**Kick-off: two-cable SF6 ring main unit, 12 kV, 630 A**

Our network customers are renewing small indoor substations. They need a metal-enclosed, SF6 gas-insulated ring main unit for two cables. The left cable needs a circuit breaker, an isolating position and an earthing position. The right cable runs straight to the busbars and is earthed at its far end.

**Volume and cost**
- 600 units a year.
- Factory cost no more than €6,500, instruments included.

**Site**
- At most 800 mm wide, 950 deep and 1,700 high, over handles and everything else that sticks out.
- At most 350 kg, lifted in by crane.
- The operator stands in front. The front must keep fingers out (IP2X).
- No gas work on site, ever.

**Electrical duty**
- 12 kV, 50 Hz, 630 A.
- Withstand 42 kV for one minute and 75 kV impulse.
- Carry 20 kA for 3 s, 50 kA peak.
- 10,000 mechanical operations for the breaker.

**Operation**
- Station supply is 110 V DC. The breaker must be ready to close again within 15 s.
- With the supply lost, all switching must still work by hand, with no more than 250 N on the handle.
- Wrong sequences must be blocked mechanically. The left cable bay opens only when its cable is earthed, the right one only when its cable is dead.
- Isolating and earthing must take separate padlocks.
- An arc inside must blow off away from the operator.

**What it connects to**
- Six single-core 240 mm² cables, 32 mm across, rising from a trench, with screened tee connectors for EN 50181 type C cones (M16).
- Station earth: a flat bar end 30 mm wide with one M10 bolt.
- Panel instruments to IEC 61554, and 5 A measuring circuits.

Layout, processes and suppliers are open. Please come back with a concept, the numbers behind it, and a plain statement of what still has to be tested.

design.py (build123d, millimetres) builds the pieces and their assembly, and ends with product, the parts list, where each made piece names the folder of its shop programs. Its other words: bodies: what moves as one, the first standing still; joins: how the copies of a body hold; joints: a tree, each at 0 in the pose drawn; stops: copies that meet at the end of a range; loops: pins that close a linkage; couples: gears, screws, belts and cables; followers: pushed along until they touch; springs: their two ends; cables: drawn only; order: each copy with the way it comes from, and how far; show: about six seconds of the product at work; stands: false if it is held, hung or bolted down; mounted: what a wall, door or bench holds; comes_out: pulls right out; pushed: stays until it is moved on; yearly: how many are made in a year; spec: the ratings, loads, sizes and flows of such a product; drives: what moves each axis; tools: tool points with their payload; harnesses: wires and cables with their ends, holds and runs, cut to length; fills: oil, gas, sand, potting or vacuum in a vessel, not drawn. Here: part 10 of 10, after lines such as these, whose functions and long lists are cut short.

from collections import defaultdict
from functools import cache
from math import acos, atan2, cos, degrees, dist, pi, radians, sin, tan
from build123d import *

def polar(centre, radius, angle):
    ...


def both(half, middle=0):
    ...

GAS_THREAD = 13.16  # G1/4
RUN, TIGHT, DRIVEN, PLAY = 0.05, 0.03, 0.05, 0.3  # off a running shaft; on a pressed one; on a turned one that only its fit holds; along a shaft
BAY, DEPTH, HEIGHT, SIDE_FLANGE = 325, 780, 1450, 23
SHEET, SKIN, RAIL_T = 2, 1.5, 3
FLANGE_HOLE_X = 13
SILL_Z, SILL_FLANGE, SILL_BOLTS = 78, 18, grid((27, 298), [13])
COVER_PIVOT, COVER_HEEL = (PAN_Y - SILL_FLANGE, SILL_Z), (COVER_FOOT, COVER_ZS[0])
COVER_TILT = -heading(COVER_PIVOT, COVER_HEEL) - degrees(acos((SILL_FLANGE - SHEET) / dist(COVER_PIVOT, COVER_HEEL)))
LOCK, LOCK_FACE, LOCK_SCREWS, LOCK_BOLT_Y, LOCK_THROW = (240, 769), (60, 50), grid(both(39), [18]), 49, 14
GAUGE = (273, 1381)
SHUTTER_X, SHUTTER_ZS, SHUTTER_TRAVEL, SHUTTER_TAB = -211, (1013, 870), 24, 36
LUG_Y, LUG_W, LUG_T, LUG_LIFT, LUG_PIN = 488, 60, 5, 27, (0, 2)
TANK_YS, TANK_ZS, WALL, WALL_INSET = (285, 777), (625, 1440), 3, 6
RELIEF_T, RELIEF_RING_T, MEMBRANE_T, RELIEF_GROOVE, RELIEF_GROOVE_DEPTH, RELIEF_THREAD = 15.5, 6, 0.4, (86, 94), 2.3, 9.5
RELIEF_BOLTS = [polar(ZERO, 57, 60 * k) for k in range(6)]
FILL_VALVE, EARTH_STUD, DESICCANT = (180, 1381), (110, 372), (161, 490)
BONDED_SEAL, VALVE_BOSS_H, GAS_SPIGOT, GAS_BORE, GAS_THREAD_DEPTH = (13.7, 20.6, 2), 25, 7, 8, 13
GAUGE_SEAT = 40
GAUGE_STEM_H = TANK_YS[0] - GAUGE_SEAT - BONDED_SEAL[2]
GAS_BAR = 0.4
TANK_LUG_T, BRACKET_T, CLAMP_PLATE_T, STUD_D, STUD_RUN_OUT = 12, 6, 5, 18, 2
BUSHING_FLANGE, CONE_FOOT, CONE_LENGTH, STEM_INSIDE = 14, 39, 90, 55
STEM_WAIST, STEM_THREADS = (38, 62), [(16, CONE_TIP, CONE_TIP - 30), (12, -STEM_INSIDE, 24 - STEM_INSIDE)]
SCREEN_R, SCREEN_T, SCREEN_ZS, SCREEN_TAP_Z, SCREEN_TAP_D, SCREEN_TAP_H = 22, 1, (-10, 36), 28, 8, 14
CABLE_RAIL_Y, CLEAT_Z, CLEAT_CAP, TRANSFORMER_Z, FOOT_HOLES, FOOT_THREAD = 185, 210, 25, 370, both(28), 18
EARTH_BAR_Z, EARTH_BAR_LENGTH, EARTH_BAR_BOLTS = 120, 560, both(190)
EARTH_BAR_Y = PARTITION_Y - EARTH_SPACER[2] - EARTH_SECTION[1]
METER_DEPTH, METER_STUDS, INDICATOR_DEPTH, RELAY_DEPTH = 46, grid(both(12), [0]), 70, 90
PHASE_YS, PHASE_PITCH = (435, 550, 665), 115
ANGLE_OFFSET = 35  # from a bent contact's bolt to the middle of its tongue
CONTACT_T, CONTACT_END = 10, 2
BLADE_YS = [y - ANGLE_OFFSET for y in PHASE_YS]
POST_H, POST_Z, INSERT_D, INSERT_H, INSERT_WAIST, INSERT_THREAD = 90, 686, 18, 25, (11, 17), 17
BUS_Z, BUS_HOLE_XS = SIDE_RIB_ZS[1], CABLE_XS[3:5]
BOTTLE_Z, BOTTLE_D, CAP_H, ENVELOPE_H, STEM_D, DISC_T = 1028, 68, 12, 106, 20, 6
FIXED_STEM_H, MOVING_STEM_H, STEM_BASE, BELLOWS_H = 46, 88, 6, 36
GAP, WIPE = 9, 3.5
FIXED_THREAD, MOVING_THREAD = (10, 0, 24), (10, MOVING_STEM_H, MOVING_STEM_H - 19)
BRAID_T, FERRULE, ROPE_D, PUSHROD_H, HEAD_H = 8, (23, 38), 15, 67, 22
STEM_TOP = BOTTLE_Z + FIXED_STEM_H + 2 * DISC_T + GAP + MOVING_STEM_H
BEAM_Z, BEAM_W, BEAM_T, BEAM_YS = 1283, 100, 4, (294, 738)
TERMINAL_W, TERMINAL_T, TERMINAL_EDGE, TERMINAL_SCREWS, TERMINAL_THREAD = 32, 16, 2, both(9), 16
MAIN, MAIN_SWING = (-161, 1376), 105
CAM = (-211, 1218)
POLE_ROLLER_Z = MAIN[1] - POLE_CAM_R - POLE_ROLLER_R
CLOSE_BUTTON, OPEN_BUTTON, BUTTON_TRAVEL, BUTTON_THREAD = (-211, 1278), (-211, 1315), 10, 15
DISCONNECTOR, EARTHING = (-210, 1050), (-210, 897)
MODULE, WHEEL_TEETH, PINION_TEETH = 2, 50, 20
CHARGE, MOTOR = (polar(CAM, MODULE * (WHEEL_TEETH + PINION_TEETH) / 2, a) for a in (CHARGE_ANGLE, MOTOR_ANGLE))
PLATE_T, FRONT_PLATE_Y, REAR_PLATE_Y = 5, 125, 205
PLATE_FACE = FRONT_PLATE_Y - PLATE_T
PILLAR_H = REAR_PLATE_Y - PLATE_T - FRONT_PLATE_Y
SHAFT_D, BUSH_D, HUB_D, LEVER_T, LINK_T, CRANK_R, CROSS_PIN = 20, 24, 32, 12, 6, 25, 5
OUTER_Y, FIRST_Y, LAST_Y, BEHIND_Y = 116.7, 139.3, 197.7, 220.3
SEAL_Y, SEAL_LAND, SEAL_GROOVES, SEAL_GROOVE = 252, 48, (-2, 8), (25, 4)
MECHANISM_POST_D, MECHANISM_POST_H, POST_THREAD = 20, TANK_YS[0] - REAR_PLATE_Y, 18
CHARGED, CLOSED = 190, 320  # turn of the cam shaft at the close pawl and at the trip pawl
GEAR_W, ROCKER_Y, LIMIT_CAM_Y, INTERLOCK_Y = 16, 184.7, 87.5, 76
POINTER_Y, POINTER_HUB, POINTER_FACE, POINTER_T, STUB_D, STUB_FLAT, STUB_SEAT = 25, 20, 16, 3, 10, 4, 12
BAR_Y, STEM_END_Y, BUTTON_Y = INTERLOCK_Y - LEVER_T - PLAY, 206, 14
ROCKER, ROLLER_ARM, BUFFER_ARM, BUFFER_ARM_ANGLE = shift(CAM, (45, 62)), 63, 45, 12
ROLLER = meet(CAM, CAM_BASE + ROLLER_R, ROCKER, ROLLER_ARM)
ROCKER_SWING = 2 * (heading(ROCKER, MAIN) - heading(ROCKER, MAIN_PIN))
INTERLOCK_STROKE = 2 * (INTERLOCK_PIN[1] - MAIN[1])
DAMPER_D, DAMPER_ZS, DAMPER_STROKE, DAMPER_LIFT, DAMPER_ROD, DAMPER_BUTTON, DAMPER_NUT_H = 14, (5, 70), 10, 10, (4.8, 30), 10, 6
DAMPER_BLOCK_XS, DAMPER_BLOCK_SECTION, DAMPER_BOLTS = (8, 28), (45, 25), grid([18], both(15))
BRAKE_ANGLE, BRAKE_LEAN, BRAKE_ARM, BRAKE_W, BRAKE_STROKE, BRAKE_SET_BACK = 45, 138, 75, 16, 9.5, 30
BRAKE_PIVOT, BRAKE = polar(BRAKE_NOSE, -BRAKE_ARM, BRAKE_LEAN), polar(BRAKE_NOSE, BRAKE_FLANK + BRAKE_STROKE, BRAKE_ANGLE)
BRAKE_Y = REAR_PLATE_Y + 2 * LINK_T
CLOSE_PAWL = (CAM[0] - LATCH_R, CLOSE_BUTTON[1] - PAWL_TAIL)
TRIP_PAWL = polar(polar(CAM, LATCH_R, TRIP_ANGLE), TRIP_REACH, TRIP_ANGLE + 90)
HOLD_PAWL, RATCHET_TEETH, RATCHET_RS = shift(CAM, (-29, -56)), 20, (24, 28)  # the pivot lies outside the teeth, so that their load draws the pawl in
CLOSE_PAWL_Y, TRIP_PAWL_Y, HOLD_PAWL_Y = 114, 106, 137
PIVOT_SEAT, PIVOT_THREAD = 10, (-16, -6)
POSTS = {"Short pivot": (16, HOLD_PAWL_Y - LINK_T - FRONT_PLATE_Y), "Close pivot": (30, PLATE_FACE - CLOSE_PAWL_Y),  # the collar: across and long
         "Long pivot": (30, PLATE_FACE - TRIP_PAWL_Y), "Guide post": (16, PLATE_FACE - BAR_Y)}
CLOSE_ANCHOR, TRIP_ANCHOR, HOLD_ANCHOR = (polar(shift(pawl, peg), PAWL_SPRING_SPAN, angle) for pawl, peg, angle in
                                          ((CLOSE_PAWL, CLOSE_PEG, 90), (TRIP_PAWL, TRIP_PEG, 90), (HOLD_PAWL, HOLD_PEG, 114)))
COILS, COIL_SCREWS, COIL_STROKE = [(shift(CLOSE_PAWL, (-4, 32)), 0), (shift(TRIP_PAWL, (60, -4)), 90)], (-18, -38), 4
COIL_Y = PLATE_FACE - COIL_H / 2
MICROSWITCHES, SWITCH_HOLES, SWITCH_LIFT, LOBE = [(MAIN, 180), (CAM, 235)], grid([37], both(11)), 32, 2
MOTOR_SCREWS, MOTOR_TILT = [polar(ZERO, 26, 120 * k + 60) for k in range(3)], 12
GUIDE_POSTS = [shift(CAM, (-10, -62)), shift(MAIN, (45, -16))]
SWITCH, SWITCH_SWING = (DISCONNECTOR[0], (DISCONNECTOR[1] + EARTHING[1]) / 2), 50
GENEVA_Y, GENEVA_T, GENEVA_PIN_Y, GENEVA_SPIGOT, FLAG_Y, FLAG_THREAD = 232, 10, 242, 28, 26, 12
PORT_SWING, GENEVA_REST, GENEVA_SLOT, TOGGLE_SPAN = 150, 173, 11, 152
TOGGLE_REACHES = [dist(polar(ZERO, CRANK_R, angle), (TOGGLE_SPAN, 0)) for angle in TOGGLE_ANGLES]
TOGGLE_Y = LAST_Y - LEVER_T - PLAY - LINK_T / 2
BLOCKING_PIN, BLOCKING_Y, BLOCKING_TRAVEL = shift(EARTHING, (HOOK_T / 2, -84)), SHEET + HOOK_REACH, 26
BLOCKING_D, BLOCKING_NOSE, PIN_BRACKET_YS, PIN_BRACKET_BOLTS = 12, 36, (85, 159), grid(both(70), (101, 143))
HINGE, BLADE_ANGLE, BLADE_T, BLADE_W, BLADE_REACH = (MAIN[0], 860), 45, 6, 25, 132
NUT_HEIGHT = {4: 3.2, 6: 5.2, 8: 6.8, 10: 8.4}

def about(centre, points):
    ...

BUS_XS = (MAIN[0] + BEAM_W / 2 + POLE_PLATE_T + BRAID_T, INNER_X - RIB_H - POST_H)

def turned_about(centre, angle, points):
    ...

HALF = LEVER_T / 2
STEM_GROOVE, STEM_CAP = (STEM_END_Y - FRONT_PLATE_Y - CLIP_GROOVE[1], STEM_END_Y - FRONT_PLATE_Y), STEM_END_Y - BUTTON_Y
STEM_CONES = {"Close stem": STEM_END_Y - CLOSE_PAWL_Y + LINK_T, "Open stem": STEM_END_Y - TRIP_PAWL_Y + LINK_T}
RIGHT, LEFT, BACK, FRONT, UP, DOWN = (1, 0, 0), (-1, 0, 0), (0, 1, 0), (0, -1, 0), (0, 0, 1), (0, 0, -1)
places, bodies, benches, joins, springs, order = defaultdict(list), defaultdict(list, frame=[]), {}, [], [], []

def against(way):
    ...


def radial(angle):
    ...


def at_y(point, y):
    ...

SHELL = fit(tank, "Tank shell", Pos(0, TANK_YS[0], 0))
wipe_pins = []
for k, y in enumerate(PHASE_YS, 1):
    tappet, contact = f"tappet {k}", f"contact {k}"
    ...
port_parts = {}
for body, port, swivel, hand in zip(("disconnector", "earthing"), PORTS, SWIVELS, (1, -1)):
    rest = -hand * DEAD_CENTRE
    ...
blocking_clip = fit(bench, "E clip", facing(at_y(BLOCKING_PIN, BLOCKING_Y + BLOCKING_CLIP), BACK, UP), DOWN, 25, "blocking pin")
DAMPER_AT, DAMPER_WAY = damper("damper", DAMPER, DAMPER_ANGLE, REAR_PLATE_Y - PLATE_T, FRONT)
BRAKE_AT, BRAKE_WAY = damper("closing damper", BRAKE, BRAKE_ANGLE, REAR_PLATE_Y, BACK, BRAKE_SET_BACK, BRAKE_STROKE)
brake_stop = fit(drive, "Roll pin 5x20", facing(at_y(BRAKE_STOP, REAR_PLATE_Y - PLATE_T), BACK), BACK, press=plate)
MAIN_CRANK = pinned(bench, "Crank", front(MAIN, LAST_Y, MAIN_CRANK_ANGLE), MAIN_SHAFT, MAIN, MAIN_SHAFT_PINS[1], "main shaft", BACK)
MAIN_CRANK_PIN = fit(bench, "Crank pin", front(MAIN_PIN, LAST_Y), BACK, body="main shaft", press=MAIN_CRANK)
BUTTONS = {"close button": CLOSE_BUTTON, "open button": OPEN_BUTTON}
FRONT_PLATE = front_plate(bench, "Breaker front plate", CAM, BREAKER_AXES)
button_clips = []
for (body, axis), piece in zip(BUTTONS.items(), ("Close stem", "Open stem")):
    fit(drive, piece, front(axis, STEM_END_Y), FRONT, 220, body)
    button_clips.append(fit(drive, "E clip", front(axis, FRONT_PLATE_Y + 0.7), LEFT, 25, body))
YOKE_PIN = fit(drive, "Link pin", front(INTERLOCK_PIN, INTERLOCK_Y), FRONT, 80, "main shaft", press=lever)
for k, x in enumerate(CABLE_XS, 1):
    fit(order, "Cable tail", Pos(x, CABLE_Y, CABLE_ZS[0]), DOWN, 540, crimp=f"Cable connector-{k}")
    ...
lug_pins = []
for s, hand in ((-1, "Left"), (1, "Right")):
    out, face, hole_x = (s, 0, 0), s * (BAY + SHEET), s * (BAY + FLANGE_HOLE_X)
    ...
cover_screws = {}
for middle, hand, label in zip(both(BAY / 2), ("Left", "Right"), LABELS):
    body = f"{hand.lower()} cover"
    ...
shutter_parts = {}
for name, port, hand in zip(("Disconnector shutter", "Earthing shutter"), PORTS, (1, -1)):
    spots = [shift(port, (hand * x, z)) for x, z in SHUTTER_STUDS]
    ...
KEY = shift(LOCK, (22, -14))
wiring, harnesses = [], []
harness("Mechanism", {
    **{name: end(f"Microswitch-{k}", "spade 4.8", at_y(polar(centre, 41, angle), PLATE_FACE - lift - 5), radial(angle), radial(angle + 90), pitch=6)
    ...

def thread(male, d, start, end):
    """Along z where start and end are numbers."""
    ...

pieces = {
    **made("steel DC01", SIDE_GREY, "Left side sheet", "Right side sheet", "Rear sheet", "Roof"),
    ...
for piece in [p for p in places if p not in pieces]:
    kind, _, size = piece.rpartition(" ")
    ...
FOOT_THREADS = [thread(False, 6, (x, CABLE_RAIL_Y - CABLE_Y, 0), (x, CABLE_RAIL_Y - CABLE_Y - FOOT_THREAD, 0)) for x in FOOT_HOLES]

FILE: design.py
for piece, threads in {
    "Tank stud": [thread(True, 8, WALL_INSET + STUD_RUN_OUT, WALL_INSET + 16)],
    "Clamp stud": [thread(True, 8, BUSHING_FLANGE + STUD_RUN_OUT, BUSHING_FLANGE + 17)],
    "Tank lug": [thread(False, 8, 0, TANK_LUG_T)],
    **{name: [thread(False, 8, MECHANISM_POST_H, MECHANISM_POST_H - POST_THREAD)] for name in ("Mechanism post", "Anchor post")},
    "Pillar": [thread(False, 8, 0, POST_THREAD), thread(False, 8, PILLAR_H, PILLAR_H - POST_THREAD)],
    "Gauge stem": [thread(False, GAS_THREAD, GAUGE_STEM_H, GAUGE_STEM_H - GAS_THREAD_DEPTH)],
    "Gauge": [thread(True, GAS_THREAD, -GAUGE_SEAT, -GAUGE_SEAT - 12)],
    "Valve boss": [thread(False, GAS_THREAD, VALVE_BOSS_H, VALVE_BOSS_H - GAS_THREAD_DEPTH)],
    "Fill valve": [thread(True, GAS_THREAD, 0, -12)],
    "Relief flange": [thread(False, 6, (*p, RELIEF_T), (*p, RELIEF_T - RELIEF_THREAD)) for p in RELIEF_BOLTS],
    "Bushing stem": [thread(False, *hole) for hole in STEM_THREADS],
    "Screen terminal": [thread(False, 4, SCREEN_TAP_H, SCREEN_TAP_H / 2)],
    "Cable connector": [thread(True, 16, CONE_LENGTH, CONE_LENGTH - 25)],
    "Insert": [thread(False, 10, 0, INSERT_THREAD)],
    "Fixed stem": [thread(False, *FIXED_THREAD)],
    "Moving stem": [thread(False, *MOVING_THREAD)],
    "Terminal bar": [thread(False, 6, (s * BEAM_W / 2, y, 0), (s * (BEAM_W / 2 - TERMINAL_THREAD), y, 0)) for s in (-1, 1) for y in TERMINAL_SCREWS],
    "Breaker front plate": [thread(False, 3, (*p, PLATE_T), (*p, 0)) for switch in MICROSWITCHES for p in about(CAM, turned_about(*switch, SWITCH_HOLES))],
    "Switch spacer": [thread(True, 3, 0, -6), thread(False, 3, SWITCH_LIFT, SWITCH_LIFT - 10)],
    "Flag spindle": [thread(False, 4, GENEVA_Y - FLAG_Y, GENEVA_Y - FLAG_Y - FLAG_THREAD)],
    **{pivot: [thread(True, 8, *PIVOT_THREAD[::-1])] for pivot in POSTS},
    "Damper block": [thread(False, DAMPER_D, *[(x, 0, DAMPER_LIFT) for x in DAMPER_BLOCK_XS]), *[thread(False, 8, (*p, 0), (*p, DAMPER_BLOCK_SECTION[1])) for p in DAMPER_BOLTS]],
    "Damper": [thread(True, DAMPER_D, *DAMPER_ZS)],
    "Damper nut": [thread(False, DAMPER_D, 0, DAMPER_NUT_H)],
    "Track roller stud": [{**thread(True, 10, 11, 23), "pitch": 1}],
    "Roller nut": [{**thread(False, 10, 0, NUT_HEIGHT[10]), "pitch": 1}],
    **{stem: [thread(True, 6, STEM_CAP + 2, STEM_CAP + BUTTON_THREAD)] for stem in STEM_CONES},
    "Pointer disc": [thread(False, 4, (POINTER_HUB / 2, 0, STUB_SEAT / 2), (STUB_D / 2, 0, STUB_SEAT / 2))],
    "Push button": [thread(False, 6, 0, BUTTON_THREAD + 2)],
    "Motor": [thread(False, 6, (*p, 0), (*p, 14)) for p in MOTOR_SCREWS],
    "Release coil": [thread(False, 4, (x, 0, 0), (x, 0, 7)) for x in COIL_SCREWS],
    "Lock bezel": [thread(False, 4, (*p, 0), (*p, 5.5)) for p in LOCK_SCREWS],
    "Ammeter": [thread(True, 4, (*p, -METER_DEPTH), (*p, -METER_DEPTH - 10)) for p in METER_STUDS],
    "Gland nut": [{**thread(False, 16, 0, 5), "pitch": 1.5}],
    "Thumb screw": [thread(True, 4, 0, -28)],
    "Cleat base": FOOT_THREADS + [thread(False, 6, (x, 1, 0), (x, 19, 0)) for x in FOOT_HOLES],
    "Current transformer": FOOT_THREADS,
}.items():
    pieces[piece]["threads"] = threads


def hinge(body, point, y, axis, span=None, on="frame", **words):
    return {"name": body, "type": "hinge", "on": on, "moves": body, "at": at_y(point, y), "axis": axis, **({"range": span} if span else {}), **words}


def slide(body, at, axis, travel, on="frame", back=0, **words):
    return {"name": body, "type": "slide", "on": on, "moves": body, "at": at, "axis": axis, "range": [-back, travel], **words}


def hooked_cover(body, middle, **after):
    """With its screws out it tilts forward on the sill, and rests there."""
    return hinge(body, (middle, SILL_Z), COVER_PIVOT[0], RIGHT, [0, COVER_TILT], after={**after, **undone(body)})


def stops(joint, *ends):
    return [{"joint": joint, "at": at, "between": between} for at, *between in ends]


POLES = list(enumerate(PHASE_YS, 1))
UNDONE = 10 * 360  # a cover screw is off its thread
undone = lambda cover: {name: UNDONE for name, (body, _) in cover_screws.items() if body == cover}

product = {
    "name": "SF6 ring main unit, 12 kV 630 A, breaker bay and cable bay",
    "yearly": 600,
    "pieces": pieces,
    "bodies": dict(bodies),
    "joins": joins,
    "joints": [
        # It turns one way only; the close button frees it at CHARGED and the open button at CLOSED, not both at once
        hinge("cam shaft", CAM, FIRST_Y, BACK, after={"close button": BUTTON_TRAVEL, "open button": BUTTON_TRAVEL}),
        hinge("charging shaft", CHARGE, FIRST_Y, BACK),
        hinge("motor shaft", MOTOR, PLATE_FACE, BACK),
        hinge("hold pawl", HOLD_PAWL, HOLD_PAWL_Y, FRONT, [0, 6]),
        hinge("close pawl", CLOSE_PAWL, CLOSE_PAWL_Y, BACK, [0, 11]),
        hinge("trip pawl", TRIP_PAWL, TRIP_PAWL_Y, FRONT, [0, 5]),
        *[slide(body, at_y(axis, FRONT_PLATE_Y), BACK, BUTTON_TRAVEL) for body, axis in BUTTONS.items()],
        *[slide(body, at_y(tip, COIL_Y), radial(angle), COIL_STROKE) for (tip, angle), body in zip(COILS, ("close coil", "trip coil"))],
        *[slide(body, at_y(polar(centre, 25, angle), y), radial(angle), LOBE) for (centre, angle), body, y in zip(MICROSWITCHES, ("auxiliary switch", "limit switch"), (114, 82))],
        hinge("rocker", ROCKER, ROCKER_Y, FRONT, [0, ROCKER_SWING]),
        hinge("track roller", ROLLER, LAST_Y - HALF, FRONT, on="rocker"),
        hinge("main shaft", MAIN, SEAL_Y, BACK, [0, MAIN_SWING]),
        slide("damper", DAMPER_AT, against(DAMPER_WAY), DAMPER_STROKE),
        hinge("brake lever", BRAKE_PIVOT, BRAKE_Y, BACK, [0, degrees(BRAKE_STROKE / BRAKE_ARM)]),
        slide("closing damper", BRAKE_AT, BRAKE_WAY, BRAKE_STROKE),
        slide("interlock bar", at_y(GUIDE_POSTS[1], BAR_Y), DOWN, INTERLOCK_STROKE),
        *[slide(f"tappet {k}", (MAIN[0], y, BEAM_Z), DOWN, GAP + WIPE) for k, y in POLES],
        *[hinge(f"pole roller {k}", (MAIN[0], POLE_ROLLER_Z), y, FRONT, on=f"tappet {k}") for k, y in POLES],
        *[slide(f"contact {k}", (MAIN[0], y, STEM_TOP), DOWN, GAP) for k, y in POLES],
        hinge("disconnector", DISCONNECTOR, LAST_Y, FRONT, [0, PORT_SWING]),
        hinge("earthing", EARTHING, LAST_Y, BACK, [0, PORT_SWING]),
        *[hinge(f"{body} swivel", parts["swivel"], TOGGLE_Y, FRONT) for body, parts in port_parts.items()],
        *[slide(f"{body} rod", at_y(parts["swivel"], TOGGLE_Y), radial(parts["aim"]), TOGGLE_REACHES[0] - TOGGLE_SPAN + CRANK_R + PLAY,
                on=f"{body} swivel", back=TOGGLE_REACHES[1] - TOGGLE_REACHES[0] + PLAY) for body, parts in port_parts.items()],
        hinge("switch shaft", SWITCH, SEAL_Y, BACK, both(SWITCH_SWING)),
        *[hinge(f"blades {k}", HINGE, y - ANGLE_OFFSET, FRONT, both(BLADE_ANGLE + 1)) for k, y in POLES],
        *[slide(name.lower(), at_y(port, SKIN), (-hand, 0, 0), SHUTTER_TRAVEL, holds_by=[washer, f"{name}-1"]) for name, (port, hand, _, washer) in shutter_parts.items()],
        *[slide(f"{hand} lug", (x, LUG_Y, HEIGHT), UP, LUG_LIFT, holds_by="hand") for hand, x in zip(("left", "right"), both(BAY + FLANGE_HOLE_X))],
        hooked_cover("left cover", -BAY / 2, earthing=PORT_SWING),
        slide("blocking pin", at_y(BLOCKING_PIN, PIN_BRACKET_YS[0]), FRONT, BLOCKING_TRAVEL),
        hooked_cover("right cover", BAY / 2),
        *[{"name": name, "type": "screw", "on": "frame", "moves": name, "at": at, "axis": FRONT, "pitch": 1, "range": [0, UNDONE], "comes_out": True}
          for name, (cover, at) in cover_screws.items()],
        slide("lock bolt", at_y(LOCK, LOCK_BOLT_Y), RIGHT, LOCK_THROW, on="right cover", holds_by=["Lock bolt-1", "Lock case-1"]),
        slide("keys", at_y(KEY, 0), FRONT, 40, on="right cover", loose=True),
    ],
    "stops": [
        *[s for body, parts in port_parts.items() for s in stops(body, (0, parts["crank"], parts["stops"][0]), (PORT_SWING, parts["crank"], parts["stops"][1]))],
        *[s for body, stem, clip in zip(BUTTONS, ("Close stem-1", "Open stem-1"), button_clips)
          for s in stops(body, (0, clip, FRONT_PLATE), (BUTTON_TRAVEL, stem, "Breaker rear plate-1"))],
        *stops("damper", (0, "Damper rod-1", "Damper-1")),
        *stops("closing damper", (BRAKE_STROKE, "Damper rod-2", "Damper-2")),
        *stops("brake lever", (0, "Brake lever-1", brake_stop)),
        *[s for hand in ("Left", "Right") for s in stops(f"{hand.lower()} cover", (COVER_TILT, f"{hand} cable cover-1", f"{hand} sill-1"))],
        *stops("blocking pin", (BLOCKING_TRAVEL, blocking_clip, "Pin bracket-1")),
        *[s for name, (_, _, studs, _) in shutter_parts.items() for s in stops(name.lower(), (0, f"{name}-1", studs[0]), (SHUTTER_TRAVEL, f"{name}-1", studs[1]))],
        *[s for k, (hand, pin) in enumerate(zip(("Left", "Right"), lug_pins), 1)
          for s in stops(f"{hand.lower()} lug", (0, pin, f"{hand} side sheet-1"), (LUG_LIFT, f"Lifting lug-{k}", f"Lug plate-{k}"))],
    ],
    "loops": [{"between": [f"{body} rod", body], "at": at_y(parts["eye"], TOGGLE_Y), "axis": FRONT} for body, parts in port_parts.items()],
    # The motor's overrunning clutch lies inside it, so that its shaft turns with hand and spring too.
    "couples": [{"follows": body, "drive": "cam shaft", "ratio": -WHEEL_TEETH / PINION_TEETH, "between": [f"Pinion-{k}", "Gear wheel-1"]}
                for k, body in enumerate(("charging shaft", "motor shaft"), 1)],
    "followers": [
        {"joint": "hold pawl", "between": ["Hold pawl-1", "Ratchet-1"], "toward": -1},
        # Once lifted, these two pawls also ride on their teeth of the latch wheel until the tooth has passed
        {"joint": "close pawl", "between": ["Close pawl-1", "Close stem-1", "Coil plunger-1"], "toward": -1},
        {"joint": "trip pawl", "between": ["Trip pawl-1", "Open stem-1", "Coil plunger-2"], "toward": -1},
        {"joint": "limit switch", "between": ["Microswitch plunger-2", "Switch cam-2"], "toward": -1},
        {"joint": "rocker", "between": ["Track roller-1", "Closing cam-1"], "toward": -1},
        {"joint": "main shaft", "between": [MAIN_CRANK_PIN, "Rocker-1"], "toward": -1},
        {"joint": "damper", "between": ["Damper rod-1", MAIN_CRANK], "toward": 1},
        {"joint": "brake lever", "between": ["Brake lever-1", "Closing crank-1"], "toward": -1},
        {"joint": "closing damper", "between": ["Damper rod-2", "Brake lever-1"], "toward": -1},
        {"joint": "interlock bar", "between": ["Interlock bar-1", YOKE_PIN], "toward": 1},
        {"joint": "auxiliary switch", "between": ["Microswitch plunger-1", "Switch cam-1"], "toward": -1},
        *[{"joint": f"tappet {k}", "between": [f"Pole roller-{k}", f"Pole cam-{k}"], "toward": -1} for k, _ in POLES],
        *[{"joint": f"contact {k}", "between": [pin, f"Tappet-{k}"], "toward": 1} for k, pin in enumerate(wipe_pins, 1)],
        {"joint": "switch shaft", "between": ["Geneva wheel-1", *(parts["pin"] for parts in port_parts.values())], "pushed": True},
        *[{"joint": f"blades {k}", "between": [f"Blade lever-{k}", f"Drive peg-{k}"], "pushed": True} for k, _ in POLES],
        {"joint": "blocking pin", "between": ["Blocking pin-1", "Cover hook-1"], "toward": 1},
    ],
    "springs": springs,
    # 12 kV, 630 A: left cables, bushings, feeders, blades, interrupters, these ropes, busbars, risers, right bushings and cables.
    # 110 V DC, 6 A from the station battery, up through the floor gland to the control breaker and the supply blocks; from there
    #   the motor (0.5 A) through the limit switch's break contact, whose make contact tells the relay that the spring is charged;
    #   the close and trip coils (2.3 A) from the relay, and back through the auxiliary switch's break and make contacts;
    #   the relay, both fault indicators and the live indicator; the cover lock through the live indicator's dead-line contact.
    # 5 A from each current transformer: test block, ammeter, test block, relay, and back to the star point, which is earthed once.
    # Bushing screens, 45 microamps: left to the indicator board and test sockets, right to the live indicator. A fibre from each fault sensor.
    # The ropes come pressed into their lugs, two of 120 mm2 to a pole
    "cables": [{"d": ROPE_D, "finish": "copper", "through": [[f"contact {k}", (MAIN[0] + FERRULE[1], y + dy, STEM_TOP + ROPE_D / 2 + 1.5), RIGHT],
                                                             ["frame", (BUS_XS[0] - BRAID_T + ROPE_D / 2 + 1.5, y + dy, BUS_Z + FERRULE[1]), DOWN]]}
               for k, y in POLES for dy in both(ROPE_D / 2)],
    "harnesses": harnesses,
    "drives": [
        {"joint": "cam shaft", "by": ["Motor-1", "Motor shaft-1"], "rated": 57, "peak": 100, "speed": 24, "brake": False},
        *[{"joint": body, "by": [f"Release coil-{k}", f"Coil plunger-{k}"], "rated": 200, "peak": 240, "speed": 400, "brake": False}
          for k, body in enumerate(("close coil", "trip coil"), 1)],
    ],
    "tools": [{"on": "Contact disc-4", "at": (MAIN[0], PHASE_YS[1], BOTTLE_Z + FIXED_STEM_H + DISC_T + GAP), "payload_kg": 0},
              {"on": "Blade-3", "at": at_y(polar(HINGE, BLADE_REACH - BLADE_W / 2, BLADE_ANGLE), BLADE_YS[1] + CONTACT_T / 2), "payload_kg": 0}],
    "order": order,
    "show": [
        {"move": {"disconnector": PORT_SWING, "earthing shutter": SHUTTER_TRAVEL, "lock bolt": LOCK_THROW}, "seconds": 0.7},
        {"move": {"cam shaft": CHARGED}, "seconds": 1.2, "steady": True},
        {"move": {"close button": BUTTON_TRAVEL}, "seconds": 0.3},
        {"move": {"cam shaft": CLOSED}, "seconds": 0.4},
        {"move": {"close button": 0}, "seconds": 0.3},
        {"move": {"open button": BUTTON_TRAVEL}, "seconds": 0.3},
        {"move": {"cam shaft": 360}, "seconds": 0.3},
        {"move": {"open button": 0, "disconnector": 0, "earthing shutter": 0}, "seconds": 0.7},
        {"move": {"earthing": PORT_SWING, "disconnector shutter": SHUTTER_TRAVEL}, "seconds": 0.7},
        {"move": {**undone("left cover"), **undone("right cover"), "lock bolt": 0}, "seconds": 0.5},
        {"move": {"left cover": COVER_TILT, "right cover": COVER_TILT}, "seconds": 1.4},
    ],
    "fills": [{"in": SHELL, "of": "SF6 gas", "litres": 225}, *[{"in": f"Envelope-{k}", "of": "vacuum", "litres": 0.25} for k, _ in POLES]],
    "stands": False,
    "mounted": ["Left side sheet-1", "Right side sheet-1"],
    "spec": {
        "size": [710, 820, 1460],  # over handle, keys and lugs
        "grams": 270000,  # an estimate, with gas, connectors and cable tails
        "volts": 12000, "amps": 630, "hz": 50, "ka": 20, "bil_kv": 75, "watts_lost": 180, "cooling": "natural", "ip": "IP2X",
        "mates": [*[[f"Bushing-{k}", "cone C"] for k in range(1, 7)], ["DIN rail-1", "DIN rail"], ["Ammeter-1", "meter 48"],
                  ["Earth bar-1", "bar end 30", (EARTH_BAR_LENGTH / 2 - 15, EARTH_BAR_Y, EARTH_BAR_Z), FRONT]],
        "loads": [{"in": SHELL, "bar": GAS_BAR}, *[{"joint": body, "newton_metres": 100} for body in port_parts]],  # 250 N on the handle
        "flows": [{"of": "SF6 gas", "bar": GAS_BAR, "in": at_y(FILL_VALVE, TANK_YS[0] - VALVE_BOSS_H), "out": at_y(GAUGE, GAUGE_SEAT + 16), "bore": 4}],
        "swap": {"pull": FRONT, "grip": "Left cable cover-1", "release": "earthing", "live": False, "tools": True},
    },
}
